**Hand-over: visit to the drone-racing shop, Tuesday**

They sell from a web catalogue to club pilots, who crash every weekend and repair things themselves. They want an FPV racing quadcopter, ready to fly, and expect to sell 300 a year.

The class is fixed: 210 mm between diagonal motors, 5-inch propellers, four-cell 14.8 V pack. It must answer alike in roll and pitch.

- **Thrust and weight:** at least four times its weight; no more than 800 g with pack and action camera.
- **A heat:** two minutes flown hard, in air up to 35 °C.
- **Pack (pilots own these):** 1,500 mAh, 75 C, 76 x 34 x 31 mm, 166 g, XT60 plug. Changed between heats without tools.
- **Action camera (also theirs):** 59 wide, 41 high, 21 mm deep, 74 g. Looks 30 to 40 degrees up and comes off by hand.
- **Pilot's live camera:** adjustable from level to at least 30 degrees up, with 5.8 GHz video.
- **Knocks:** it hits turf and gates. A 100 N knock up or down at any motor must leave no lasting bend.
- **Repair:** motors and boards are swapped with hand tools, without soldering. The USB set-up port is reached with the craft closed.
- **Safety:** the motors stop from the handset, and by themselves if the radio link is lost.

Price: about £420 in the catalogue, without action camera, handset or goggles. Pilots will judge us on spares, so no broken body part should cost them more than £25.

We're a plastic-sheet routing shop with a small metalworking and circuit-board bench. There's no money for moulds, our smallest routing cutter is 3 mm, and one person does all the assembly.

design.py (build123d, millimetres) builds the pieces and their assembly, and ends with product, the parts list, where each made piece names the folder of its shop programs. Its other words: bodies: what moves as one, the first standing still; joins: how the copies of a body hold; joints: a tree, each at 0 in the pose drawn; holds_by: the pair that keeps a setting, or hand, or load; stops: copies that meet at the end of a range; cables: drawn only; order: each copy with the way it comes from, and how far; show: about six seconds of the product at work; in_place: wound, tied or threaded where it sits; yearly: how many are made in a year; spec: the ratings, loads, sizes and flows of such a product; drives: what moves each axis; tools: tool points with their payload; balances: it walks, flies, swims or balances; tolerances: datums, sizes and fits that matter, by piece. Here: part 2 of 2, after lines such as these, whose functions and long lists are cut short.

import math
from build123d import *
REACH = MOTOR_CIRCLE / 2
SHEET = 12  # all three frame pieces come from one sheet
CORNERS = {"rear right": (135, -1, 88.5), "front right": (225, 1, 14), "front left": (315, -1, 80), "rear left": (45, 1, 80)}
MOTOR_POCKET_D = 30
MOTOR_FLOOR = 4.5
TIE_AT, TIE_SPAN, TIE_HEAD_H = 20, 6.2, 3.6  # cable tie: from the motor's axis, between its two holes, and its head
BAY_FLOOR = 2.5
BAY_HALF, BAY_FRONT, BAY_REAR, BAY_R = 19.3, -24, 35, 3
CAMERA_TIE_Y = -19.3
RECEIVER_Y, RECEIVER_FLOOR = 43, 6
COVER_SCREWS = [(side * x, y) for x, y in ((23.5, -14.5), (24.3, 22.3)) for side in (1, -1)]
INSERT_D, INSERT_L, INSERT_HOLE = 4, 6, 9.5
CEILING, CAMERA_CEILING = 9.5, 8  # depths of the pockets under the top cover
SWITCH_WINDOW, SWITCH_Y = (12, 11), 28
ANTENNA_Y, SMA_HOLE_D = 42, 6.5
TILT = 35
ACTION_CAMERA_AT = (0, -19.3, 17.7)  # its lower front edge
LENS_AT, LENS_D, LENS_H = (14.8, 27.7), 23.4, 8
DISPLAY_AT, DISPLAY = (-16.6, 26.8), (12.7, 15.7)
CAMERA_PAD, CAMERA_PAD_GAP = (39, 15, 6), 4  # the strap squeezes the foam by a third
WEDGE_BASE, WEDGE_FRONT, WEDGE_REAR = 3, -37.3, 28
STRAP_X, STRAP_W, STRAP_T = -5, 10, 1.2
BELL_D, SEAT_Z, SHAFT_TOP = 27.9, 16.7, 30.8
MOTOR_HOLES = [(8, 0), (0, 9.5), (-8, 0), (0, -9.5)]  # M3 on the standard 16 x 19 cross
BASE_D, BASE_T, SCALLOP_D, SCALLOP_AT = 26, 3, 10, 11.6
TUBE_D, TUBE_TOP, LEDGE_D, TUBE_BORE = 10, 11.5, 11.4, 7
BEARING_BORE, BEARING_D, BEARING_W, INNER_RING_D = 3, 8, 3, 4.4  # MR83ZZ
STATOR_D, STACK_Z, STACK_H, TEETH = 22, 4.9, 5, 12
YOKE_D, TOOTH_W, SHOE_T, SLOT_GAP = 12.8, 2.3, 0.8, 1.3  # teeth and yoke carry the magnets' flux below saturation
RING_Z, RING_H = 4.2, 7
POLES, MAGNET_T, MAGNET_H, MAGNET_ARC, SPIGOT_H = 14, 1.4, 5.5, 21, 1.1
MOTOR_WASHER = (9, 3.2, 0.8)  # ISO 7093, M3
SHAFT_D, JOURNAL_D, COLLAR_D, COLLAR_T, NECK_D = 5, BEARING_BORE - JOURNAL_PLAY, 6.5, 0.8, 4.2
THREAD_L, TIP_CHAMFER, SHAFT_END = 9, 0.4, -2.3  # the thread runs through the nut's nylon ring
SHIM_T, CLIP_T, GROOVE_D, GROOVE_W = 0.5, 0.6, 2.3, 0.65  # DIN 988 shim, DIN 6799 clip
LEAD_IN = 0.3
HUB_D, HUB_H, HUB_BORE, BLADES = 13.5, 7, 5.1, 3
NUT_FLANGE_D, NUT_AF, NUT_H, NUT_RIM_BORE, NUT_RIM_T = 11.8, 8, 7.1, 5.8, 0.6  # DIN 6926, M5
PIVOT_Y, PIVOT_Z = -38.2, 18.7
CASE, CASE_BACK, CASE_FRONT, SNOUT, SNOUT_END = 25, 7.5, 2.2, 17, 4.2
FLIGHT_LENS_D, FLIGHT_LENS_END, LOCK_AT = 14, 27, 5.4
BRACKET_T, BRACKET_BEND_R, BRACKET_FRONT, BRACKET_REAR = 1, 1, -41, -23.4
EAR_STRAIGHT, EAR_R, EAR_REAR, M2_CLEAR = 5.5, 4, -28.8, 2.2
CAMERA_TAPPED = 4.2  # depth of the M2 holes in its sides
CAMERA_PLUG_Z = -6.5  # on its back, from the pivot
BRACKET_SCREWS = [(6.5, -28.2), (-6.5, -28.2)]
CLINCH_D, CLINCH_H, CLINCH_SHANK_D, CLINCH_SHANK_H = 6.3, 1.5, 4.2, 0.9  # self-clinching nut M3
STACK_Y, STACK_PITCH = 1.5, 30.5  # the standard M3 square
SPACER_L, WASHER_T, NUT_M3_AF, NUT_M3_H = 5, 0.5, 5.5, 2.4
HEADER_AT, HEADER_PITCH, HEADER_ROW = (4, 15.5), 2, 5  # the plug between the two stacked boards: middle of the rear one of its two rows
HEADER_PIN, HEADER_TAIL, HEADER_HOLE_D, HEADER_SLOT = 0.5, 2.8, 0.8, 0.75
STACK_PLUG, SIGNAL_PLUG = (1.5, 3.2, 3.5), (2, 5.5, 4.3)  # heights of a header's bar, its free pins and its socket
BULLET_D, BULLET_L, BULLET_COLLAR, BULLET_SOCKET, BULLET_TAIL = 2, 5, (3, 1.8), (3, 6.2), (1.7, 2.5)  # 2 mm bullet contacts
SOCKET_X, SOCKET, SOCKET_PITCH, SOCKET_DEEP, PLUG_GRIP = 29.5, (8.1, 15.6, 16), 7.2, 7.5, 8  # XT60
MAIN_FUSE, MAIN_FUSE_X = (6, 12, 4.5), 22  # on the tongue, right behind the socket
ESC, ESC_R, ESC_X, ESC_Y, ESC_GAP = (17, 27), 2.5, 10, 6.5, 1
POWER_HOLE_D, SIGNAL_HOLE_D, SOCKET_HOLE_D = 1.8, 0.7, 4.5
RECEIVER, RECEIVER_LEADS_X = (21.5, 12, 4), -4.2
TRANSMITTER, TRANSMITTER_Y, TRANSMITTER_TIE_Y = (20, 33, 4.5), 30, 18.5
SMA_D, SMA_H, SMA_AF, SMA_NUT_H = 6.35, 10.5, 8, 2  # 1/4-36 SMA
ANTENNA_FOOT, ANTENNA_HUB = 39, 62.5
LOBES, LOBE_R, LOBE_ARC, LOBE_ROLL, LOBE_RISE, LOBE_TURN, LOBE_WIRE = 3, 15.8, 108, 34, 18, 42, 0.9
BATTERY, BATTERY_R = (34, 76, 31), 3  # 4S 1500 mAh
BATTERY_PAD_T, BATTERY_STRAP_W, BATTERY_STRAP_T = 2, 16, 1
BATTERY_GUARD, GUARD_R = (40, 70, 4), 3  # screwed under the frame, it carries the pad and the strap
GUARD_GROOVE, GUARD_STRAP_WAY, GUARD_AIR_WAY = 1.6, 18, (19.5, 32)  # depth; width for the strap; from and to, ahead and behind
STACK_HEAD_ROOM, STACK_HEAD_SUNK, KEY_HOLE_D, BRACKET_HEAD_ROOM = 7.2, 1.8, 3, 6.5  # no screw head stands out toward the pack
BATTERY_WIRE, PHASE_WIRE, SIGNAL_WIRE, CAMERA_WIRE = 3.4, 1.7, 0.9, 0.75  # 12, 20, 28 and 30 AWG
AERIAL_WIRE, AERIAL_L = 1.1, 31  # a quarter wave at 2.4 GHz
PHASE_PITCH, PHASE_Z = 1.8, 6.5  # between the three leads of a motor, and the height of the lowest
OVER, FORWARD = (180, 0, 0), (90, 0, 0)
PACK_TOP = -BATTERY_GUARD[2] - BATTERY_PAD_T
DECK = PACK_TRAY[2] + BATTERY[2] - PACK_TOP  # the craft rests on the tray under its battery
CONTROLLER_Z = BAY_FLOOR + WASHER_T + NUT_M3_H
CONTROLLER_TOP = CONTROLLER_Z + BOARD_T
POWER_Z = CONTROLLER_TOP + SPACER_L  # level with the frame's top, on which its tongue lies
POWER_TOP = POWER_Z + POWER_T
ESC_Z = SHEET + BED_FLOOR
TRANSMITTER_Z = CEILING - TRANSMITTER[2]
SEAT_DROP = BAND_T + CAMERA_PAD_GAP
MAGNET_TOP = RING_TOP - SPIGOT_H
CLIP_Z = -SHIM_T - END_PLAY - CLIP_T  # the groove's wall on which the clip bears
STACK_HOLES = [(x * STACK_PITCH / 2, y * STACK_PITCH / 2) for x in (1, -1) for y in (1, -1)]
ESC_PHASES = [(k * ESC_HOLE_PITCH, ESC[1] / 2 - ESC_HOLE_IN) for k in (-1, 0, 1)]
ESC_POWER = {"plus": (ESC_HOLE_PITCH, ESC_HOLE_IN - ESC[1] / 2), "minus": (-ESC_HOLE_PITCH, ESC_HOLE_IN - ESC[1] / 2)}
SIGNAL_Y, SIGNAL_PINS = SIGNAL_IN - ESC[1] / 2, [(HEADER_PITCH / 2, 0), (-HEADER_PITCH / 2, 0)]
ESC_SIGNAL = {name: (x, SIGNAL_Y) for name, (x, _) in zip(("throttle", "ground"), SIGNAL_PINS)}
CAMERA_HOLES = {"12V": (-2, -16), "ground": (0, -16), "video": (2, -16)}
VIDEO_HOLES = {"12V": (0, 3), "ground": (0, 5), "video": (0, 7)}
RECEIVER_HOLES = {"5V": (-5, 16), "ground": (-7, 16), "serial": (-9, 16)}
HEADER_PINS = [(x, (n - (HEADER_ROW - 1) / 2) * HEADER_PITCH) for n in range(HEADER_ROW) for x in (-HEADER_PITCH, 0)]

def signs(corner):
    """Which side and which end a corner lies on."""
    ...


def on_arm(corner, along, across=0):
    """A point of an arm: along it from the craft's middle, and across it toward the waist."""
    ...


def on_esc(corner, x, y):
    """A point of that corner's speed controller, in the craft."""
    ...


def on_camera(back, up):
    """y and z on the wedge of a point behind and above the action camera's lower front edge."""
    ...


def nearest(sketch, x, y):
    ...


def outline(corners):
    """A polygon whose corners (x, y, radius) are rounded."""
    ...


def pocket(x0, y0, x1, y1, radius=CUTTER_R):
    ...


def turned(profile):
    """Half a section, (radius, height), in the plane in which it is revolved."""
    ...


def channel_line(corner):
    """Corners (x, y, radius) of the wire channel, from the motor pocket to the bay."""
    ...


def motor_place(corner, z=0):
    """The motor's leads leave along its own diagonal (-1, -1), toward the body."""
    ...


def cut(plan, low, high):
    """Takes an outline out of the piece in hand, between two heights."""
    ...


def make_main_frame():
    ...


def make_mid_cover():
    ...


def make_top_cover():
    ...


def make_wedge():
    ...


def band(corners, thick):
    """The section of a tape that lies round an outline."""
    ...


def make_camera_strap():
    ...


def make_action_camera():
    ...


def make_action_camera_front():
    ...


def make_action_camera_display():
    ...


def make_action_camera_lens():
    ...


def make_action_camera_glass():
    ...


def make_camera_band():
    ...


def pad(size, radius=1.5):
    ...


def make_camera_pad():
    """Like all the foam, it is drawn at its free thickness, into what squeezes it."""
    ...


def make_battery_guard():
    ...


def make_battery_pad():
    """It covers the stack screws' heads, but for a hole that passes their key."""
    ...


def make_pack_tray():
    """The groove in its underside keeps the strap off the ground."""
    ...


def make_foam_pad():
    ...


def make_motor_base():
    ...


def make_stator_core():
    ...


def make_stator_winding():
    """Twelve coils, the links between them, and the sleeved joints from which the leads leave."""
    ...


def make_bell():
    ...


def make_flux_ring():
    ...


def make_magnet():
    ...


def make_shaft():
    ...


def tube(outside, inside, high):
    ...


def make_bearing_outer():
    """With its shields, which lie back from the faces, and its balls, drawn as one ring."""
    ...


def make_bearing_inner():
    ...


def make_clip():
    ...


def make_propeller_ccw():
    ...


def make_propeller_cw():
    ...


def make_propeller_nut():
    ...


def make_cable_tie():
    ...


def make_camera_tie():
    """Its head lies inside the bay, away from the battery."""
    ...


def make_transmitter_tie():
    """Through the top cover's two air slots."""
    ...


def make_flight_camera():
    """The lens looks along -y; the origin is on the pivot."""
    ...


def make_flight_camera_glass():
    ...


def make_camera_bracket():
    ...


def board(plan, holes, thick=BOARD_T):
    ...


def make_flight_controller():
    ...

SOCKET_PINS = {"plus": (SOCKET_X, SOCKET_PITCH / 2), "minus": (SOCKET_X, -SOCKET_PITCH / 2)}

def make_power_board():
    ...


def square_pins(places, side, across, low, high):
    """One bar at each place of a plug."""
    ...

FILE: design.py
def plug_body(places, high):
    with BuildPart() as body:
        with Locations(*[(x, y, high / 2) for x, y in places]):
            Box(HEADER_PITCH, HEADER_PITCH, high)
    return body.part


def header_pins(places, heights):
    bar, free, _ = heights
    return square_pins(places, HEADER_PIN, HEADER_PIN, -HEADER_TAIL, bar + free)


def header(places, heights):
    with BuildPart() as bar:
        add(plug_body(places, heights[0]))
        add(header_pins(places, heights), mode=Mode.SUBTRACT)
    return bar.part


def header_socket(places, heights):
    high = heights[2]
    with BuildPart() as strip:
        add(plug_body(places, high))
        add(square_pins(places, HEADER_SLOT, HEADER_SLOT, 0.2, high), mode=Mode.SUBTRACT)
        with BuildSketch(Plane.XY.offset(high)):
            with Locations(*places):
                Rectangle(1.5 * HEADER_SLOT, 1.5 * HEADER_SLOT)
        extrude(amount=-0.3 * HEADER_SLOT, taper=45, mode=Mode.SUBTRACT)  # leads the pin in
    return strip.part


def socket_contacts(places):
    return square_pins(places, HEADER_PIN / 2, HEADER_PIN, -HEADER_TAIL, 0)


def make_bullet_pin():
    (collar, high), (tail, long), r = BULLET_COLLAR, BULLET_TAIL, BULLET_D / 2
    with BuildPart() as pin:
        revolve(turned([(0, -long), (tail / 2, -long), (tail / 2, 0), (collar / 2, 0), (collar / 2, high), (r, high), (r, high + BULLET_L, 0.8), (0, high + BULLET_L)]), Axis.Z)
    return pin.part


def make_bullet_socket():
    (barrel, high), (tail, long), r = BULLET_SOCKET, BULLET_TAIL, BULLET_D / 2
    floor = high - BULLET_L - 0.5
    with BuildPart() as socket:
        revolve(turned([(0, -long), (tail / 2, -long), (tail / 2, 0), (barrel / 2, 0), (barrel / 2, high), (r + LEAD_IN, high), (r, high - LEAD_IN), (r, floor), (0, floor)]), Axis.Z)
    return socket.part


def esc_outline():
    return pocket(-ESC[0] / 2, -ESC[1] / 2, ESC[0] / 2, ESC[1] / 2, ESC_R)


def make_speed_controller():
    return board(esc_outline(), {POWER_HOLE_D: [*ESC_PHASES, *ESC_POWER.values()], HEADER_HOLE_D: list(ESC_SIGNAL.values())})


def keyed(inset=0):
    """The section of an XT60 plug: two corners are bevelled, so that it goes in one way only."""
    x, y, bevel = SOCKET[0] / 2 - inset, SOCKET[1] / 2 - inset, 2.6 - inset / 2
    return outline([(x - bevel, -y), (x, bevel - y), (x, y, 1 - inset / 2), (-x, y, 1 - inset / 2), (-x, bevel - y), (bevel - x, -y)])


def make_battery_socket():
    pins = [(0, y) for _, y in SOCKET_PINS.values()]
    with BuildPart() as socket:
        extrude(keyed(), SOCKET[2], dir=(0, 0, 1))
        cut(keyed(0.9), 0, SOCKET_DEEP)
        with BuildSketch(Plane.XY.offset(1)):
            with Locations(*pins):
                Circle(1.75)
        extrude(amount=SOCKET_DEEP)
        with BuildSketch(Plane.XY.offset(SOCKET[2])):
            with Locations(*pins):
                Circle(SOCKET_HOLE_D / 2 - 0.1)
        extrude(amount=3.5)
    return socket.part


def make_battery_plug():
    with BuildPart() as plug:
        extrude(keyed(), PLUG_GRIP, dir=(0, 0, -1))
        extrude(keyed(0.9), SOCKET_DEEP, dir=(0, 0, 1))
        with Locations(*[(0, y, SOCKET_DEEP) for _, y in SOCKET_PINS.values()]):
            Hole(1.75, SOCKET_DEEP)
    return plug.part


def make_battery():
    with BuildPart() as pack:
        Box(*BATTERY, align=(Align.CENTER, Align.CENTER, Align.MAX))
        fillet(pack.edges(), BATTERY_R)
    return pack.part


def make_battery_strap():
    x, low, top = BATTERY[0] / 2, GUARD_GROOVE - DECK, -GUARD_GROOVE
    with BuildPart() as strap:
        way = [(-x, low), (x, low), (x, top), (-x, top)]
        extrude(Plane.XZ * band(way, BATTERY_STRAP_T), BATTERY_STRAP_W / 2, both=True)
    return strap.part


def make_receiver():
    return pad(RECEIVER, 1)


def make_video_transmitter():
    high = TRANSMITTER[2]
    with BuildPart() as unit:
        add(pad(TRANSMITTER, 1))
        with Locations((0, SWITCH_Y - TRANSMITTER_Y, high + 0.75)):  # channel switches
            Box(9, 6, 1.5)
            with Locations((0, 0, 0.75)):
                with GridLocations(1.6, 0, 5, 1):
                    Box(0.8, 3, 1, mode=Mode.SUBTRACT)
        with Locations((0, ANTENNA_Y - TRANSMITTER_Y, high)):
            Cylinder(SMA_D / 2, SMA_H, align=(Align.CENTER, Align.CENTER, Align.MIN))
    return unit.part


def hex_nut(flats, high, bore):
    r = flats / 2
    with BuildPart() as nut:
        with BuildSketch():
            RegularPolygon(r, 6, major_radius=False)
        extrude(amount=high)
        c = 0.12 * r
        revolve(turned([(0, 0), (r - 0.05, 0), (1.2 * r, c), (1.2 * r, high - c), (r - 0.05, high), (0, high)]), Axis.Z, mode=Mode.INTERSECT)
        Hole(bore / 2)
    return nut.part


def make_lock_nut():
    """ISO 10511, M3."""
    with BuildPart() as nut:
        add(hex_nut(NUT_M3_AF, NUT_M3_H, 3))
        revolve(turned([(0, 1), (2.6, 1), (2.6, 4, 0.5), (0, 4)]), Axis.Z)
        Hole(1.5)
    return nut.part


def make_clinch_nut():
    body, shank = CLINCH_D / 2, CLINCH_SHANK_D / 2
    with BuildPart() as nut:
        revolve(turned([(1.5, -CLINCH_SHANK_H), (shank, -CLINCH_SHANK_H), (shank, 0), (body, 0), (body, CLINCH_H), (1.5, CLINCH_H)]), Axis.Z)
    return nut.part


def make_antenna():
    hub, grip, r = ANTENNA_HUB - ANTENNA_FOOT, 2 * SHEET + CEILING + SMA_H - ANTENNA_FOOT, LOBE_R
    leg = lambda at, side: (at * math.cos(math.radians(LOBE_ARC / 2)), side * at * math.sin(math.radians(LOBE_ARC / 2)))
    with BuildPart() as lobe:
        with BuildLine() as wire:
            Line(leg(1.5, -1), leg(r, -1))
            ThreePointArc(leg(r, -1), (r, 0), leg(r, 1))
            Line(leg(r, 1), leg(1.5, 1))
            fillet([nearest(wire, *leg(r, side)) for side in (1, -1)], 1.5)
        path = wire.wire()
        with BuildSketch(Plane(path @ 0, z_dir=path % 0)):
            Circle(LOBE_WIRE / 2)
        sweep(path=path)
    with BuildPart() as antenna:
        add(hex_nut(SMA_AF, 8, SMA_D))
        revolve(turned([(0, grip), (3.3, grip), (3.3, 9), (2.4, 10), (2.4, 14), (1.8, 15), (1.8, hub - 4), (3, hub - 2.5), (3, hub + 2.5, 2.4), (0, hub + 2.5)]), Axis.Z)
        with Locations(*[Pos(0, 0, hub) * Rot(0, 0, LOBE_TURN + 360 * k / LOBES) * Rot(0, -LOBE_RISE, 0) * Rot(LOBE_ROLL, 0, 0) for k in range(LOBES)]):
            add(lobe.part)
    return antenna.part


def screw(d, length, head, key):
    """head: its half section from the rim up."""
    top = head[-1][1]
    with BuildPart() as piece:
        revolve(turned([(0, -length), (0.38 * d, -length), (d / 2, 0.12 * d - length), (d / 2, 0), *head, (0, top)]), Axis.Z)
        with BuildSketch(Plane.XY.offset(top)):
            RegularPolygon(key / 2, 6, major_radius=False)
        extrude(amount=-0.6 * top, mode=Mode.SUBTRACT)
    return piece.part


def cap_screw(d, length):
    """ISO 4762."""
    r, key = {2: (1.9, 1.5), 3: (2.75, 2.5)}[d]
    return screw(d, length, [(r, 0), (r, 0.9 * d), (r - 0.1 * d, d)], key)


def button_screw(length):
    """ISO 7380, M3."""
    return screw(3, length, [(2.85, 0), (2.85, 0.3), (2.2, 1.2, 2), (1.25, 1.65)], 2)


def flanged_screw(length):
    """ISO 7380-2, M3."""
    return screw(3, length, [(3.45, 0), (3.45, 0.6), (2.6, 0.7), (2.1, 1.3, 1.5), (1.25, 1.65)], 2)


def make_insert():
    with BuildPart() as insert:
        with Locations((0, 0, -INSERT_L)):
            add(tube(INSERT_D, 3, INSERT_L))
    return insert.part


# ---------------------------------------------------------------- Places

def at(x, y, z, turn=(0, 0, 0)):
    """A place in the craft."""
    return Location((x, y, DECK + z), turn)


def motor(corner, z=0):
    return motor_place(corner, DECK + MOTOR_FLOOR + z)


def rotor(corner, z=0):
    return at(*on_arm(corner, REACH), MOTOR_FLOOR + z, (0, 0, CORNERS[corner][2]))


def esc(corner, z):
    return at(*on_esc(corner, 0, 0), z, (0, 0, 0 if signs(corner)[1] > 0 else 180))


def bullets(z, turn=(0, 0, 0)):
    return [esc(c, z) * Location((*hole, 0), turn) for c in CORNERS for hole in ESC_POWER.values()]


def signal_plugs(z, turn=(0, 0, 0)):
    return [esc(c, z) * Location((0, SIGNAL_Y, 0), turn) for c in CORNERS]


def stack(z, turn=(0, 0, 0)):
    return [at(x, y + STACK_Y, z, turn) for x, y in STACK_HOLES]


def in_stack(hole):
    return hole[0], hole[1] + STACK_Y


def camera_sides(out):
    """Pivot and lock screw, on each side of the flight camera."""
    return [FLIGHT * Location((side * (CASE / 2 + out), y, 0), (0, side * 90, 0)) for side in (1, -1) for y in (0, LOCK_AT)]


WEDGE = at(0, 0, 3 * SHEET)
ACTION = WEDGE * Location(ACTION_CAMERA_AT, (-TILT, 0, 0))
FLIGHT = at(0, PIVOT_Y, PIVOT_Z, (-TILT, 0, 0))
HEADER = at(*in_stack(HEADER_AT), CONTROLLER_TOP, (0, 0, 90))
HEADER_SOCKET = HEADER * Location((0, 0, POWER_Z - CONTROLLER_TOP), OVER)
BEARINGS = (0, TUBE_TOP - BEARING_W)
SOCKET_Z = POWER_Z - SOCKET[2]

if __name__ == "__main__":
    base, core, winding, bell, ring, magnet, shaft = make_motor_base(), make_stator_core(), make_stator_winding(), make_bell(), make_flux_ring(), make_magnet(), make_shaft()
    outer, inner, shim, clip = make_bearing_outer(), make_bearing_inner(), tube(6, BEARING_BORE + 0.05, SHIM_T), make_clip()
    cw, ccw, propeller_nut, tie = make_propeller_cw(), make_propeller_ccw(), make_propeller_nut(), make_cable_tie()
    motor_washer, motor_screw, bracket_screw = tube(*MOTOR_WASHER), button_screw(8), button_screw(6)
    clinch_nut, insert, cover_screw, camera_screw = make_clinch_nut(), make_insert(), cap_screw(3, 35), cap_screw(2, 5)
    stack_screw, washer, post_nut = flanged_screw(22), tube(7, 3.2, WASHER_T), hex_nut(NUT_M3_AF, NUT_M3_H, 3)
    spacer, lock_nut, wave_washer = tube(6, 3.2, SPACER_L), make_lock_nut(), tube(5, M2_CLEAR, WASHER_T)
    controller, bullet_pin, bullet_socket = make_speed_controller(), make_bullet_pin(), make_bullet_socket()
    signal_header, signal_pins = header(SIGNAL_PINS, SIGNAL_PLUG), header_pins(SIGNAL_PINS, SIGNAL_PLUG)
    signal_socket, signal_contacts = header_socket(SIGNAL_PINS, SIGNAL_PLUG), socket_contacts(SIGNAL_PINS)
    assembly = Compound(children=[
        at(0, 0, 0) * make_main_frame(),  # Main frame-1
        at(0, 0, SHEET) * make_mid_cover(),  # Mid cover-1
        at(0, 0, 2 * SHEET) * make_top_cover(),  # Top cover-1
        WEDGE * make_wedge(),  # Wedge-1
        *[at(x, y, SHEET) * insert for x, y in COVER_SCREWS],  # Insert
        *[at(x, y, 3 * SHEET + WEDGE_BASE) * cover_screw for x, y in COVER_SCREWS],  # Cover screw
        *[motor(c) * base for c in CORNERS],  # Motor base
        *[motor(c, STACK_Z) * core for c in CORNERS],  # Stator core
        *[motor(c, STACK_Z) * winding for c in CORNERS],  # Stator winding
        *[motor(c, z) * outer for c in CORNERS for z in BEARINGS],  # Bearing outer ring
        *[rotor(c, z) * inner for c in CORNERS for z in BEARINGS],  # Bearing inner ring
        *[rotor(c) * shaft for c in CORNERS],  # Shaft
        *[rotor(c) * bell for c in CORNERS],  # Bell
        *[rotor(c, RING_Z) * ring for c in CORNERS],  # Flux ring
        *[rotor(c, MAGNET_TOP - MAGNET_H) * Rot(0, 0, 360 * k / POLES - MAGNET_ARC / 2) * magnet for c in CORNERS for k in range(POLES)],  # Magnet
        *[rotor(c, -SHIM_T) * shim for c in CORNERS],  # Shim
        *[rotor(c, CLIP_Z) * clip for c in CORNERS],  # Clip
        *[rotor(c, SEAT_Z) * cw for c in CORNERS if CORNERS[c][1] < 0],  # Propeller CW
        *[rotor(c, SEAT_Z) * ccw for c in CORNERS if CORNERS[c][1] > 0],  # Propeller CCW
        *[rotor(c, SEAT_Z + HUB_H) * propeller_nut for c in CORNERS],  # Propeller nut
        *[motor(c, -MOTOR_FLOOR) * Location((x, y, 0), OVER) * motor_washer for c in CORNERS for x, y in MOTOR_HOLES],  # Motor washer
        *[motor(c, -MOTOR_FLOOR - MOTOR_WASHER[2]) * Location((x, y, 0), OVER) * motor_screw for c in CORNERS for x, y in MOTOR_HOLES],  # Motor screw
        *[at(*on_arm(c, REACH - TIE_AT), 0, (0, 0, CORNERS[c][0])) * tie for c in CORNERS],  # Cable tie
        *[place * stack_screw for place in stack(STACK_HEAD_SUNK - BATTERY_GUARD[2], OVER)],  # Stack screw
        *[place * washer for place in stack(BAY_FLOOR)],  # Nylon washer
        *[place * post_nut for place in stack(BAY_FLOOR + WASHER_T)],  # Post nut
        at(0, STACK_Y, CONTROLLER_Z) * make_flight_controller(),  # Flight controller-1
        HEADER * header(HEADER_PINS, STACK_PLUG),  # Stack header-1
        HEADER * header_pins(HEADER_PINS, STACK_PLUG),  # Stack header pins-1
        at(0, CAMERA_TIE_Y, 0, (0, 0, 90)) * make_camera_tie(),  # Camera tie-1
        *[place * spacer for place in stack(CONTROLLER_TOP)],  # Spacer
        at(0, STACK_Y, POWER_Z) * make_power_board(),  # Power board-1
        at(MAIN_FUSE_X, STACK_Y, POWER_TOP) * pad(MAIN_FUSE, 0.5),  # Main fuse-1
        HEADER_SOCKET * header_socket(HEADER_PINS, STACK_PLUG),  # Stack socket-1
        HEADER_SOCKET * socket_contacts(HEADER_PINS),  # Stack socket contacts-1
        *[place * lock_nut for place in stack(POWER_TOP)],  # Stack nut
        at(SOCKET_X, STACK_Y, SOCKET_Z) * make_battery_socket(),  # Battery socket-1
        *[place * bullet_socket for place in bullets(POWER_TOP)],  # Bullet socket
        *[place * signal_socket for place in signal_plugs(POWER_TOP)],  # Signal socket
        *[place * signal_contacts for place in signal_plugs(POWER_TOP)],  # Signal socket contacts
        *[esc(c, ESC_Z) * controller for c in CORNERS],  # Speed controller
        *[place * bullet_pin for place in bullets(ESC_Z, OVER)],  # Bullet pin
        *[place * signal_header for place in signal_plugs(ESC_Z, OVER)],  # Signal header
        *[place * signal_pins for place in signal_plugs(ESC_Z, OVER)],  # Signal header pins
        at(0, RECEIVER_Y, RECEIVER_FLOOR + RECEIVER[2], (0, 0, 90)) * make_foam_pad(),  # Foam pad-1
        at(0, RECEIVER_Y, RECEIVER_FLOOR) * make_receiver(),  # Receiver-1
        at(0, TRANSMITTER_Y, 2 * SHEET + TRANSMITTER_Z) * make_video_transmitter(),  # Video transmitter-1
        at(0, TRANSMITTER_TIE_Y, 2 * SHEET + TRANSMITTER_Z, (0, 0, 90)) * make_transmitter_tie(),  # Transmitter tie-1
        at(0, ANTENNA_Y, 3 * SHEET) * hex_nut(SMA_AF, SMA_NUT_H, SMA_D),  # Antenna nut-1
        at(0, ANTENNA_Y, ANTENNA_FOOT) * make_antenna(),  # Antenna-1
        at(0, 0, BAY_FLOOR) * make_camera_bracket(),  # Camera bracket-1
        *[at(x, y, BAY_FLOOR + BRACKET_T) * clinch_nut for x, y in BRACKET_SCREWS],  # Clinch nut
        *[at(x, y, 0, OVER) * bracket_screw for x, y in BRACKET_SCREWS],  # Bracket screw
        FLIGHT * make_flight_camera(),  # Flight camera-1
        FLIGHT * Location((0, 1.5 - FLIGHT_LENS_END, 0), FORWARD) * make_flight_camera_glass(),  # Flight camera glass-1
        *[place * wave_washer for place in camera_sides(BRACKET_T)],  # Camera washer
        *[place * camera_screw for place in camera_sides(BRACKET_T + WASHER_T)],  # Camera screw
        ACTION * Pos(0, CAMERA_PAD[1] / 2, -SEAT_DROP) * make_camera_pad(),  # Camera pad-1
        ACTION * make_action_camera(),  # Action camera-1
        ACTION * make_action_camera_front(),  # Action camera front-1
        ACTION * Pos(DISPLAY_AT[0], 0, DISPLAY_AT[1]) * make_action_camera_display(),  # Action camera display-1
        ACTION * Location((LENS_AT[0], 0, LENS_AT[1]), FORWARD) * make_action_camera_lens(),  # Action camera lens-1
        ACTION * Location((LENS_AT[0], 2 - LENS_H, LENS_AT[1]), FORWARD) * make_action_camera_glass(),  # Action camera glass-1
        ACTION * make_camera_band(),  # Camera band-1
        WEDGE * Pos(STRAP_X, 0, 0) * make_camera_strap(),  # Camera strap-1
        at(0, STACK_Y, -BATTERY_GUARD[2]) * make_battery_guard(),  # Battery guard-1
        at(0, STACK_Y, PACK_TOP) * make_battery_pad(),  # Battery pad-1
        at(0, STACK_Y, PACK_TOP) * make_battery(),  # Battery-1
        at(0, STACK_Y, -DECK) * make_pack_tray(),  # Pack tray-1
        at(0, STACK_Y, 0) * make_battery_strap(),  # Battery strap-1
        at(SOCKET_X, STACK_Y, SOCKET_Z) * make_battery_plug(),  # Battery plug-1
    ])


# ---------------------------------------------------------------- Wiring

def lead(d, colour, *corners, last="frame"):
    """A silicone wire along straight runs, bent at a little over three diameters."""
    points = [Vector(x, y, DECK + z) for x, y, z in corners]
    ways = [(b - a).normalized() for a, b in zip(points, points[1:])]
    through = [(points[0], ways[0])]
    for point, before, after in zip(points[1:], ways, ways[1:]):
        run = max(3.2 * d * math.tan(math.radians(before.get_angle(after)) / 2), 0.5)
        through += [(point - before * run, before), (point + after * run, after)]
    through.append((points[-1], ways[-1]))
    bodies = ["frame"] * (len(through) - 1) + [last]
    return {"d": d, "finish": f"{colour} rubber", "through": [[body, [round(v, 2) for v in p], [round(v, 3) for v in w]] for body, (p, w) in zip(bodies, through)]}


def phase_leads(corner):
    """Side by side out of the motor, one above the other along the channel, then up into the speed controller."""
    holes = sorted((on_esc(corner, *hole) for hole in ESC_PHASES), key=lambda p: abs(p[0]))
    line = [p[:2] for p in channel_line(corner)[1:-1]]
    leads = []
    for k, (hole, aside) in enumerate(zip(holes, (-PHASE_PITCH, PHASE_PITCH, 0))):
        z = PHASE_Z + k * PHASE_PITCH
        out = [(*on_arm(corner, REACH - r, aside), PHASE_Z) for r in (STATOR_D / 2 - SHOE_T, MOTOR_POCKET_D / 2 + 0.5)]
        mouth = [(*channel_line(corner)[-1][:2], z)] if signs(corner)[1] < 0 and hole != holes[-1] else []
        leads.append(lead(PHASE_WIRE, "black", *out, (*on_arm(corner, REACH - TIE_AT - 1), z), *[(*p, z) for p in line], *mouth, (*hole, z), (*hole, ESC_Z)))
    return leads


def receiver_lead(colour, hole, z):
    """Back between the power board's capacitors, then one above the other past the rear motor's leads."""
    (x, y), high = in_stack(hole), POWER_Z - 1.6
    return lead(SIGNAL_WIRE, colour, (x, y, CONTROLLER_TOP), (x, y, high), (x, y + 4.5, high), (RECEIVER_LEADS_X, BAY_REAR - 5, z),
                (RECEIVER_LEADS_X, RECEIVER_Y - RECEIVER[1] / 2, z))


def camera_lead(colour, hole):
    """From under the flight controller, through the tie on the floor, to the camera's plug; longest with the lens right up."""
    (x, y), floor = in_stack(hole), BAY_FLOOR + CAMERA_WIRE / 2
    plug = [tuple((FLIGHT * Pos(x, back, CAMERA_PLUG_Z)).position - Vector(0, 0, DECK)) for back in (CASE_BACK + 5, CASE_BACK)]
    return lead(CAMERA_WIRE, colour, (x, y, CONTROLLER_Z), (x, y, floor), (x, CAMERA_TIE_Y - 2.4, floor),
                (x, BRACKET_REAR, floor + 1.3), *plug, last="camera")


def transmitter_lead(colour, hole, z):
    """Up between the speed controllers and round a loop, which lets the top cover lift off and the lead be unplugged."""
    (x, y), out, plug, back = in_stack(hole), BAY_HALF - 4, TRANSMITTER[0] / 4, TRANSMITTER_FRONT - 3.5
    return lead(SIGNAL_WIRE, colour, (x, y, POWER_TOP), (x, y, z), (out, back - 8, z), (out, back, z), (plug, back, z), (plug, TRANSMITTER_FRONT, z))


COLOURS = {"plus": "red", "minus": "black", "5V": "red", "12V": "red", "ground": "black", "video": "yellow", "serial": "white"}
TRANSMITTER_FRONT, TRANSMITTER_MIDDLE = TRANSMITTER_Y - TRANSMITTER[1] / 2, 2 * SHEET + (TRANSMITTER_Z + CEILING) / 2
RECEIVER_MIDDLE = RECEIVER_FLOOR + RECEIVER[2] / 2
PACK_END, PACK_LEADS_Z = STACK_Y + BATTERY[1] / 2, (17.5 - DECK, 13 - DECK)

# Rail 14.8 V (16.8 V full), 96 A in a burst: pack, 12 AWG leads, XT60, 100 A main fuse, power board with a 0.2 milliohm shunt and 400 uF, then a 30 A fuse and two bullet contacts to each
# speed controller, which holds its own current to 24 A by a shunt and makes 10 V for its gates.
# Rail 5 V, 1 A: 2 A fuse and converter on the power board, the stack's plug and a blocking diode to the flight controller (3.3 V of its own), and wires on to the receiver.
# Rail 12 V, 0.5 A: the same fuse and a second converter, wires to the video transmitter, and through the stack's plug to the flight camera.
# Each motor: three 20 AWG phase leads from its own speed controller, which reads the rotor's place from the back-EMF.
# Each speed controller: throttle and ground from a timer output of the flight controller, which carries the gyroscope, through the stack's plug and its own signal plug.
# Video: flight camera, both boards, transmitter, and its SMA socket to the antenna.
# Current: the shunt's amplifier, by a spare pin of the stack's plug, to the flight controller, which cuts back to 60 A after a burst and holds the average to 36 A.
# Stop: the radio's arming switch and its failsafe, by the receiver's serial wire; the XT60 plug isolates the pack.
# The leads of the flight camera, the transmitter and the receiver end in those units' own small plugs, which are not drawn
cables = [
    *[wire for corner in CORNERS for wire in phase_leads(corner)],
    *[receiver_lead(COLOURS[name], hole, RECEIVER_MIDDLE + 1.1 * k) for k, (name, hole) in enumerate(RECEIVER_HOLES.items(), -1)],
    lead(AERIAL_WIRE, "grey", (0, RECEIVER_Y + RECEIVER[1] / 2, RECEIVER_MIDDLE), (0, RECEIVER_Y + RECEIVER[1] / 2 + AERIAL_L, RECEIVER_MIDDLE)),
    *[camera_lead(COLOURS[name], hole) for name, hole in CAMERA_HOLES.items()],
    *[transmitter_lead(COLOURS[name], hole, TRANSMITTER_MIDDLE + 1.25 * k) for k, (name, hole) in enumerate(VIDEO_HOLES.items(), -1)],
    *[lead(BATTERY_WIRE, COLOURS[pole], (SOCKET_X, STACK_Y + y, SOCKET_Z - PLUG_GRIP), (SOCKET_X, STACK_Y + y, z), (SOCKET_X, PACK_END + 12, z),
           (4, PACK_END + 12, z), (4, PACK_END, z)) for (pole, (_, y)), z in zip(SOCKET_PINS.items(), PACK_LEADS_Z)],
]


# ---------------------------------------------------------------- Product

def copies(name, first, last=None):
    return [f"{name}-{n}" for n in range(first, (last or first) + 1)]


def share(name, k, each=1):
    """The copies of a piece that belong to motor k."""
    return copies(name, (k - 1) * each + 1, k * each)


def thread(male, d, pitch, start, end):
    return {"male": male, "d": d, "pitch": pitch, "from": list(start), "to": list(end)}


def put(names, way, travel):
    return {"put": names, "from": list(way), "travel": travel}


UP, DOWN = (0, 0, 1), (0, 0, -1)
MOTORS = dict(enumerate(CORNERS, 1))
PROPELLERS = {1: "Propeller CW-1", 2: "Propeller CCW-1", 3: "Propeller CW-2", 4: "Propeller CCW-2"}
STATOR = "brushless motor stator 2205, 12 teeth, wound for 2300 rpm/V, 16.8 V 24 A"  # nine turns a tooth, in delta
BEARING = "ball bearing MR83ZZ 3 x 8 x 3"
ACTION_UNIT = "action camera 59 x 41 x 21 with its own cell"
FLIGHT_UNIT = "FPV camera 25 x 25, M12 lens, 12 V 0.8 W"
HEADER_UNIT, HEADER_SOCKET_UNIT = "pin header 2x5, 2 mm pitch, straight, low profile", "pin header, female 2x5, 2 mm pitch, 3.5 mm high"
SIGNAL_UNIT, SIGNAL_SOCKET_UNIT = "pin header 1x2, 2 mm pitch, straight, 5.5 mm pins", "pin header, female 1x2, 2 mm pitch, 4.3 mm high"
PROPELLER = {"material": "PA6-GF30", "finish": "#25282a plastic", "grams": 5.3}
ACTION_PARTS = ["Action camera-1", "Action camera front-1", "Action camera display-1", "Action camera lens-1", "Action camera glass-1"]
TIE = {"bought": "cable tie 2.5 x 100, nylon, 80 N", "material": "PA6", "finish": "black plastic", "grams": 0.15, "flexible": True}
SMA_PITCH = 0.706
CAMERA_UP = (0, math.sin(math.radians(TILT)), math.cos(math.radians(TILT)))


def motor_steps(k, corner):
    behind = math.radians(CORNERS[corner][2] + 180)
    rings = lambda n: [f"Bearing outer ring-{n}", f"Bearing inner ring-{n}"]
    return [
        # Once its glue has set, each rotor is balanced to G6.3 with dabs of epoxy putty inside the bell, which are not drawn
        {"group": f"rotor {k}", "steps": [{"put": share("Bell", k)}, put(share("Shaft", k), DOWN, 25), put(share("Flux ring", k), DOWN, 20),
                                          put(share("Magnet", k, POLES), DOWN, 20)]},
        {"group": f"motor {k}", "steps": [{"put": share("Motor base", k)}, put(rings(2 * k - 1), DOWN, 10), put(rings(2 * k), UP, 10),
                                          put(share("Stator core", k) + share("Stator winding", k), UP, 15), put([f"@rotor {k}"], UP, 25),
                                          put(share("Shim", k), DOWN, 5), put(share("Clip", k), (math.cos(behind), math.sin(behind), 0), 20)]},
        put([f"@motor {k}"], UP, 20), put(share("Motor washer", k, 4), DOWN, 5), put(share("Motor screw", k, 4), DOWN, 12),
    ]


product = {
    "name": "FPV racing quadcopter",
    "yearly": 300,
    "pieces": {
        "Main frame": {"folder": "main_frame", "material": "HDPE", "finish": "#f4501e plastic"},
        "Mid cover": {"folder": "mid_cover", "material": "HDPE", "finish": "#f4501e plastic"},
        "Top cover": {"folder": "top_cover", "material": "HDPE", "finish": "#f4501e plastic"},
        "Wedge": {"folder": "wedge", "material": "PA12", "finish": "#ffae38 plastic"},
        "Insert": {"bought": "INSERT M3x6"},
        "Cover screw": {"bought": "ISO4762 M3x35", "finish": "blackened steel"},  # locked with medium threadlocker
        "Motor base": {"folder": "motor_base", "material": "aluminium 7075-T6", "finish": "black anodised",
                       "threads": [thread(False, 3, 0.5, (x, y, 0), (x, y, BASE_T)) for x, y in MOTOR_HOLES]},
        "Stator core": {"bought": STATOR, "material": "electrical steel M270-35A", "finish": "#3d6b4a paint", "grams": 7.4},
        "Stator winding": {"bought": STATOR, "material": "copper", "finish": "copper", "grams": 3.6},
        "Bearing outer ring": {"bought": BEARING, "material": "bearing steel 100Cr6", "finish": "steel", "grams": 0.45},
        "Bearing inner ring": {"bought": BEARING, "material": "bearing steel 100Cr6", "finish": "steel", "grams": 0.15},
        "Shaft": {"folder": "shaft", "material": "stainless steel 420", "finish": "blackened steel",
                  "threads": [thread(True, SHAFT_D, 0.8, (0, 0, SHAFT_TOP - THREAD_L), (0, 0, SHAFT_TOP))]},
        "Bell": {"folder": "bell", "material": "aluminium 7075-T6", "finish": "black anodised"},
        "Flux ring": {"folder": "flux_ring", "material": "mild steel S235", "finish": "blackened steel"},

        "Magnet": {"bought": "motor arc magnet N52SH 4.4 x 1.4 x 5.5, nickel plated", "material": "neodymium", "finish": "nickel", "grams": 0.25},
        "Shim": {"bought": "shim ring 3 x 6 x 0.5, steel, DIN 988", "material": "steel strip, cold rolled", "finish": "steel", "grams": 0.083},
        "Clip": {"bought": "DIN6799 2.3"},
        "Propeller CW": {"bought": "propeller 5 x 3.5 inch, three blades, bullnose, 5 mm bore, balanced, clockwise", **PROPELLER},
        "Propeller CCW": {"bought": "propeller 5 x 3.5 inch, three blades, bullnose, 5 mm bore, balanced, anticlockwise", **PROPELLER},
        "Propeller nut": {"bought": "flanged nylon-insert lock nut M5, DIN 6926", "material": "steel, class 8", "finish": "zinc steel", "grams": 1.7,
                          "threads": [thread(False, SHAFT_D, 0.8, (0, 0, 0), (0, 0, NUT_H))]},
        # Tightened to 0.4 N m, a screw presses its washer on the HDPE with 12 MPa, and its tip stays 1.2 under the coils
        "Motor washer": {"bought": "large washer ISO7093 M3, 9 x 0.8, zinc steel", "material": "mild steel", "finish": "zinc steel", "grams": 0.35},
        "Motor screw": {"bought": "ISO7380 M3x8", "finish": "blackened steel"},  # locked with medium threadlocker
        "Cable tie": TIE,
        "Camera tie": TIE,
        "Transmitter tie": TIE,
        "Nylon washer": {"bought": "NYLON M3"},
        "Stack screw": {"bought": "flanged button head screw M3 x 22, ISO 7380-2", "material": "steel, class 10.9", "finish": "blackened steel", "grams": 1.3,
                        "threads": [thread(True, 3, 0.5, (0, 0, 0), (0, 0, -22))]},
        "Post nut": {"bought": "ISO4032 M3"},
        "Spacer": {"bought": "aluminium round spacer M3 x 5, plain, outside 6", "material": "aluminium", "finish": "aluminium", "grams": 0.27},
        "Stack nut": {"bought": "ISO10511 M3"},
        "Stack header": {"bought": HEADER_UNIT, "material": "pa6 or pbt, glass-filled", "finish": "black plastic", "grams": 0.08},
        "Stack header pins": {"bought": HEADER_UNIT, "material": "brass, gold flash", "finish": "gold", "grams": 0.16},
        "Stack socket": {"bought": HEADER_SOCKET_UNIT, "material": "pbt, glass-filled", "finish": "black plastic", "grams": 0.16},
        "Stack socket contacts": {"bought": HEADER_SOCKET_UNIT, "material": "phosphor bronze, gold flash", "finish": "gold", "grams": 0.037},
        "Signal header": {"bought": SIGNAL_UNIT, "material": "pa6 or pbt, glass-filled", "finish": "black plastic", "grams": 0.02},
        "Signal header pins": {"bought": SIGNAL_UNIT, "material": "brass, gold flash", "finish": "gold", "grams": 0.044},
        "Signal socket": {"bought": SIGNAL_SOCKET_UNIT, "material": "pbt, glass-filled", "finish": "black plastic", "grams": 0.04},
        "Signal socket contacts": {"bought": SIGNAL_SOCKET_UNIT, "material": "phosphor bronze, gold flash", "finish": "gold", "grams": 0.008},
        "Bullet pin": {"bought": "bullet connector 2 mm, male, for boards, 30 A", "material": "brass, gold plated", "finish": "gold", "grams": 0.28},
        "Bullet socket": {"bought": "bullet connector 2 mm, female, for boards, 30 A", "material": "brass, gold plated", "finish": "gold", "grams": 0.27},
        "Flight controller": {"folder": "flight_controller", "material": "FR4", "finish": "#1c4f8c plastic"},
        "Power board": {"folder": "power_board", "material": "FR4", "finish": "#1a1a1a plastic"},
        "Speed controller": {"folder": "speed_controller", "material": "FR4", "finish": "#1d6b3a plastic"},
        "Foam pad": {"folder": "foam_pad", "material": "foam", "finish": "black rubber"},
        "Battery socket": {"bought": "XT60 connector, male, 60 A", "material": "PA6", "finish": "#f2c318 plastic", "grams": 3.5},
        "Main fuse": {"bought": "surface-mount fuse 100 A, 32 V DC, breaks 1500 A", "material": "FR4", "finish": "white plastic", "grams": 1},
        "Receiver": {"bought": "radio receiver module 2.4 GHz, serial output, 5 V 0.2 W", "material": "FR4", "finish": "black plastic", "grams": 2},
        "Video transmitter": {"bought": "video transmitter module 5.8 GHz, SMA, 12 V 2 W", "material": "FR4", "finish": "nickel", "grams": 8,
                              "threads": [thread(True, SMA_D, SMA_PITCH, (0, ANTENNA_Y - TRANSMITTER_Y, TRANSMITTER[2]),
                                                 (0, ANTENNA_Y - TRANSMITTER_Y, TRANSMITTER[2] + SMA_H))]},
        "Antenna nut": {"bought": "SMA panel nut 1/4-36", "material": "brass", "finish": "brass", "grams": 0.4,
                        "threads": [thread(False, SMA_D, SMA_PITCH, (0, 0, 0), (0, 0, SMA_NUT_H))]},
        "Antenna": {"bought": "cloverleaf antenna 5.8 GHz, SMA", "material": "copper", "finish": "#2f86d6 paint", "grams": 7,
                    "threads": [thread(False, SMA_D, SMA_PITCH, (0, 0, 0), (0, 0, 5))]},
        "Camera bracket": {"folder": "camera_bracket", "material": "aluminium 5052-H32", "finish": "black anodised"},
        "Clinch nut": {"bought": "CLINCH M3"},
        "Bracket screw": {"bought": "nylon button head screw M3 x 6", "material": "PA6", "finish": "black plastic", "grams": 0.08,
                          "threads": [thread(True, 3, 0.5, (0, 0, 0), (0, 0, -6))]},
        "Flight camera": {"bought": FLIGHT_UNIT, "material": "ABS", "finish": "black plastic", "grams": 11.5,
                          "threads": [thread(False, 2, 0.4, (side * CASE / 2, y, 0), (side * (CASE / 2 - CAMERA_TAPPED), y, 0)) for side in (1, -1) for y in (0, LOCK_AT)]},
        "Flight camera glass": {"bought": FLIGHT_UNIT, "material": "glass", "finish": "#0c1012 paint", "grams": 0.5},
        "Camera washer": {"bought": "DIN137 M2"},
        "Camera screw": {"bought": "ISO4762 M2x5"},
        "Camera pad": {"folder": "camera_pad", "material": "foam", "finish": "black rubber"},
        "Action camera": {"bought": ACTION_UNIT, "material": "PC", "finish": "#1e2022 plastic", "grams": 62},
        "Action camera front": {"bought": ACTION_UNIT, "material": "PC", "finish": "#c6cbc8 plastic", "grams": 5},
        "Action camera display": {"bought": ACTION_UNIT, "material": "glass", "finish": "#56705f paint", "grams": 0.5},
        "Action camera lens": {"bought": ACTION_UNIT, "material": "PC", "finish": "#1e2022 plastic", "grams": 5.5},
        "Action camera glass": {"bought": ACTION_UNIT, "material": "glass", "finish": "#120d10 paint", "grams": 1},
        "Camera band": {"bought": "hook-and-loop tape 16 x 220", "material": "fabric", "finish": "#201e1c fabric", "grams": 1.5},
        "Camera strap": {"bought": "hook-and-loop strap 10 x 220", "material": "fabric", "finish": "#161616 fabric", "grams": 1.2},
        "Battery pad": {"folder": "battery_pad", "material": "rubber", "finish": "black rubber"},
        "Battery guard": {"folder": "battery_guard", "material": "ABS", "finish": "black plastic"},
        "Pack tray": {"folder": "pack_tray", "material": "ABS", "finish": "black plastic"},
        # It is charged off the craft, through a balance lead that is not drawn
        "Battery": {"bought": "lithium polymer battery pack 4S, 14.8 V, 1500 mAh, 75 C", "material": "lithium polymer", "finish": "#2a2c30 plastic", "grams": 166},
        "Battery strap": {"bought": "hook-and-loop strap 16 x 200", "material": "fabric", "finish": "#161616 fabric", "grams": 2.5},
        "Battery plug": {"bought": "XT60 connector, female, 60 A", "material": "PA6", "finish": "#f2c318 plastic", "grams": 4},
    },
    "bodies": {
        "frame": ["Main frame-1"],
        **{f"{corner} rotor": [*share("Shaft", k), *share("Bell", k), *share("Flux ring", k), *share("Magnet", k, POLES), *share("Bearing inner ring", k, 2),
                               *share("Shim", k), *share("Clip", k), PROPELLERS[k], *share("Propeller nut", k)] for k, corner in MOTORS.items()},
        "camera": ["Flight camera-1", "Flight camera glass-1", *copies("Camera washer", 1, 4), *copies("Camera screw", 1, 4)],
    },
    "joins": [
        *[[name, "Main frame-1", "press"] for name in copies("Insert", 1, 4)],  # melted in with a hot iron, they hold by their knurls
        # Only the outer rings are pressed in. The inner rings lie between the shaft's shoulder and the shim and clip; with the clip out, the rotor lifts off
        *[[name, f"Motor base-{k}", "press"] for k in MOTORS for name in share("Bearing outer ring", k, 2)],
        *[[f"Stator core-{k}", f"Motor base-{k}", "glue"] for k in MOTORS],
        *[[f"Shaft-{k}", f"Bell-{k}", "press"] for k in MOTORS],
        *[[f"Flux ring-{k}", f"Bell-{k}", "glue"] for k in MOTORS],
        *[[name, f"Flux ring-{k}", "glue"] for k in MOTORS for name in share("Magnet", k, POLES)],
        *[[f"Clip-{k}", f"Shaft-{k}", "snap"] for k in MOTORS],
        *[[name, "Main frame-1", "tie"] for name in copies("Cable tie", 1, 4) + ["Camera tie-1"]],
        ["Transmitter tie-1", "Top cover-1", "tie"],
        *[[name, "Camera bracket-1", "press"] for name in copies("Clinch nut", 1, 2)],  # the sheet flows into their undercuts
        ["Stack header pins-1", "Flight controller-1", "solder"],
        ["Stack socket contacts-1", "Power board-1", "solder"],
        ["Battery socket-1", "Power board-1", "solder"],
        ["Main fuse-1", "Power board-1", "solder"],
        *[[name, "Power board-1", "solder"] for name in copies("Bullet socket", 1, 8) + copies("Signal socket contacts", 1, 4)],
        *[[name, f"Speed controller-{k}", "solder"] for k in MOTORS for name in share("Bullet pin", k, 2) + share("Signal header pins", k)],
        # Split pins hold by friction, and are pulled out by hand
        *[[f"Bullet pin-{n}", f"Bullet socket-{n}", "press"] for n in range(1, 9)],
        ["Battery plug-1", "Battery socket-1", "press"],
        # Lenses and glasses come with their cameras, screwed in or bonded by their makers
        ["Flight camera glass-1", "Flight camera-1", "glue"],
        ["Action camera glass-1", "Action camera lens-1", "glue"],
        ["Action camera lens-1", "Action camera front-1", "glue"],
        # The pads are cut from self-adhesive sheet. Nothing is stuck to the pack, which is changed after every flight
        ["Foam pad-1", "Receiver-1", "glue"],
        ["Camera pad-1", "Wedge-1", "glue"],
        ["Battery pad-1", "Battery guard-1", "glue"],
        # Hook-and-loop tapes close on themselves round what they hold, and are opened by hand
        ["Camera band-1", "Action camera-1", "tie"],
        ["Camera strap-1", "Wedge-1", "tie"],
        ["Camera strap-1", "Action camera front-1", "tie"],
        ["Battery strap-1", "Battery guard-1", "tie"],
        ["Battery strap-1", "Battery-1", "tie"],
        ["Battery strap-1", "Pack tray-1", "tie"],
    ],
    "joints": [
        *[{"name": corner, "type": "hinge", "on": "frame", "moves": f"{corner} rotor", "at": [*on_arm(corner, REACH), DECK + MOTOR_FLOOR + TUBE_TOP / 2],
           "axis": [0, 0, CORNERS[corner][1]]} for corner in CORNERS],
        {"name": "camera tilt", "type": "hinge", "on": "frame", "moves": "camera", "at": [0, PIVOT_Y, DECK + PIVOT_Z], "axis": [-1, 0, 0], "range": [-TILT, 0],
         "holds_by": ["Camera washer-2", "Camera bracket-1"]},  # all four screws clamp the ears, each through its wave washer
    ],
    "stops": [{"joint": "camera tilt", "at": end, "between": ["Camera screw-2", "Camera bracket-1"]} for end in (-TILT, 0)],
    # 2300 rpm/V gives 4.15 mN m an ampere; 15 A lasting and 24 A at the controller's limit, less 0.8 A of idle current.
    # The peak turns a propeller at 21,500 rpm in still air, for 8.4 N of thrust; fast flight unloads it to 25,000 rpm.
    "drives": [{"joint": corner, "by": [f"Stator core-{k}", f"Flux ring-{k}"], "rated": 0.058, "peak": 0.096, "speed": 150000, "brake": False} for k, corner in MOTORS.items()],
    "tools": [{"on": "Wedge-1", "at": [0, on_camera(10, 20)[0], DECK + 3 * SHEET + on_camera(10, 20)[1]], "payload_kg": 0.074}],
    "balances": True,
    # The lengths that set the rotor's end play: from the shaft's shoulder to its groove, and from the base's mounting face to each bearing's shoulder
    "tolerances": {
        "Shaft": {"features": [{"at": [(GROOVE_D + JOURNAL_D) / 4, 0, CLIP_Z], "place": 0.05}]},
        "Motor base": {"features": [{"at": [(TUBE_BORE + BEARING_D) / 4, 0, z], "place": 0.03} for z in (BEARING_W, TUBE_TOP - BEARING_W)]},
    },
    "cables": cables,
    # All soldering is done on the bench, and each motor comes with its speed controller on its leads. The steps don't list the wires
    # Service: with the four cover screws out, the mid cover lifts the speed controllers off their plugs while their leads rise in the open channels,
    # and its window passes over them. Fuses, stack nuts and receiver then lie open, and each board unplugs.
    "order": [
        {"put": ["Main frame-1"]},
        put(copies("Insert", 1, 4), UP, 10),
        *[step for k, corner in MOTORS.items() for step in motor_steps(k, corner)],
        {"put": copies("Cable tie", 1, 4), "in_place": "tied"},
        {"put": ["Camera tie-1"], "in_place": "tied"},  # drawn shut once the camera's leads lie in it
        put(["Battery guard-1"], DOWN, 10),
        put(copies("Stack screw", 1, 4), DOWN, 25),
        put(copies("Nylon washer", 1, 4), UP, 20),
        put(copies("Post nut", 1, 4), UP, 20),
        put(["Battery pad-1"], DOWN, 5),
        {"group": "flight board", "steps": [{"put": ["Flight controller-1"]}, put(["Stack header-1", "Stack header pins-1"], UP, 6)]},
        put(["@flight board"], UP, 20),
        put(copies("Spacer", 1, 4), UP, 15),
        {"group": "power", "steps": [{"put": ["Power board-1"]}, put(["Battery socket-1"], DOWN, 10), put(["Main fuse-1"], UP, 6), put(["Stack socket-1", "Stack socket contacts-1"], DOWN, 6),
                                     put(copies("Bullet socket", 1, 8), UP, 6),
                                     *[put(share("Signal socket", k) + share("Signal socket contacts", k), UP, 6) for k in MOTORS]]},
        put(["@power"], UP, 25),
        put(copies("Stack nut", 1, 4), UP, 8),  # a key holds each screw from below, through the pad
        {"group": "eye", "steps": [{"put": ["Camera bracket-1"]}, put(copies("Clinch nut", 1, 2), UP, 25), put(["Flight camera-1", "Flight camera glass-1"], UP, 30),
                                   *[put(share(name, k, 2), (side, 0, 0), 8) for k, side in ((1, 1), (2, -1)) for name in ("Camera washer", "Camera screw")]]},
        put(["@eye"], UP, 25),
        put(copies("Bracket screw", 1, 2), DOWN, 10),
        put(["Receiver-1"], UP, 12),
        put(["Foam pad-1"], UP, 8),
        put(["Mid cover-1"], UP, 35),
        *[step for k, corner in MOTORS.items() for step in (
            {"group": f"controller {k}", "steps": [{"put": share("Speed controller", k)}, put(share("Bullet pin", k, 2), DOWN, 6),
                                                   put(share("Signal header", k) + share("Signal header pins", k), DOWN, 6)]},
            put([f"@controller {k}"], UP, 20))],
        {"group": "lid", "steps": [{"put": ["Top cover-1"]}, put(["Video transmitter-1"], DOWN, 25), put(["Antenna nut-1"], UP, 12),
                                   {"put": ["Transmitter tie-1"], "in_place": "tied"}]},
        put(["@lid"], UP, 25),
        # The strap is threaded while its groove lies open, and closed over the action camera later
        {"group": "mount", "steps": [{"put": ["Wedge-1"]}, put(["Camera pad-1"], CAMERA_UP, 20), {"put": ["Camera strap-1"], "in_place": "threaded"}]},
        put(["@mount"], UP, 15),
        put(copies("Cover screw", 1, 4), UP, 45),
        put(["Antenna-1"], UP, 15),
        {"group": "action camera", "steps": [{"put": ACTION_PARTS}, {"put": ["Camera band-1"], "in_place": "wound"}]},
        put(["@action camera"], CAMERA_UP, 40),
        put(list(PROPELLERS.values()), UP, 20),
        put(copies("Propeller nut", 1, 4), UP, 12),
        put(["Battery-1"], DOWN, 20),
        put(["Pack tray-1"], DOWN, 10),
        {"put": ["Battery strap-1"], "in_place": "threaded"},  # straight through the guard's groove, which is open at both sides
        put(["Battery plug-1"], DOWN, 12),
    ],
    "show": [
        {"move": {"camera tilt": -TILT}, "seconds": 0.8},
        {"move": {"camera tilt": 0}, "seconds": 0.8},
        {"move": {corner: 360 for corner in CORNERS}, "seconds": 1.4},
        {"move": {corner: 2880 for corner in CORNERS}, "seconds": 3, "steady": True},
    ],
    "spec": {"grams": 696, "volts": 14.8},
}
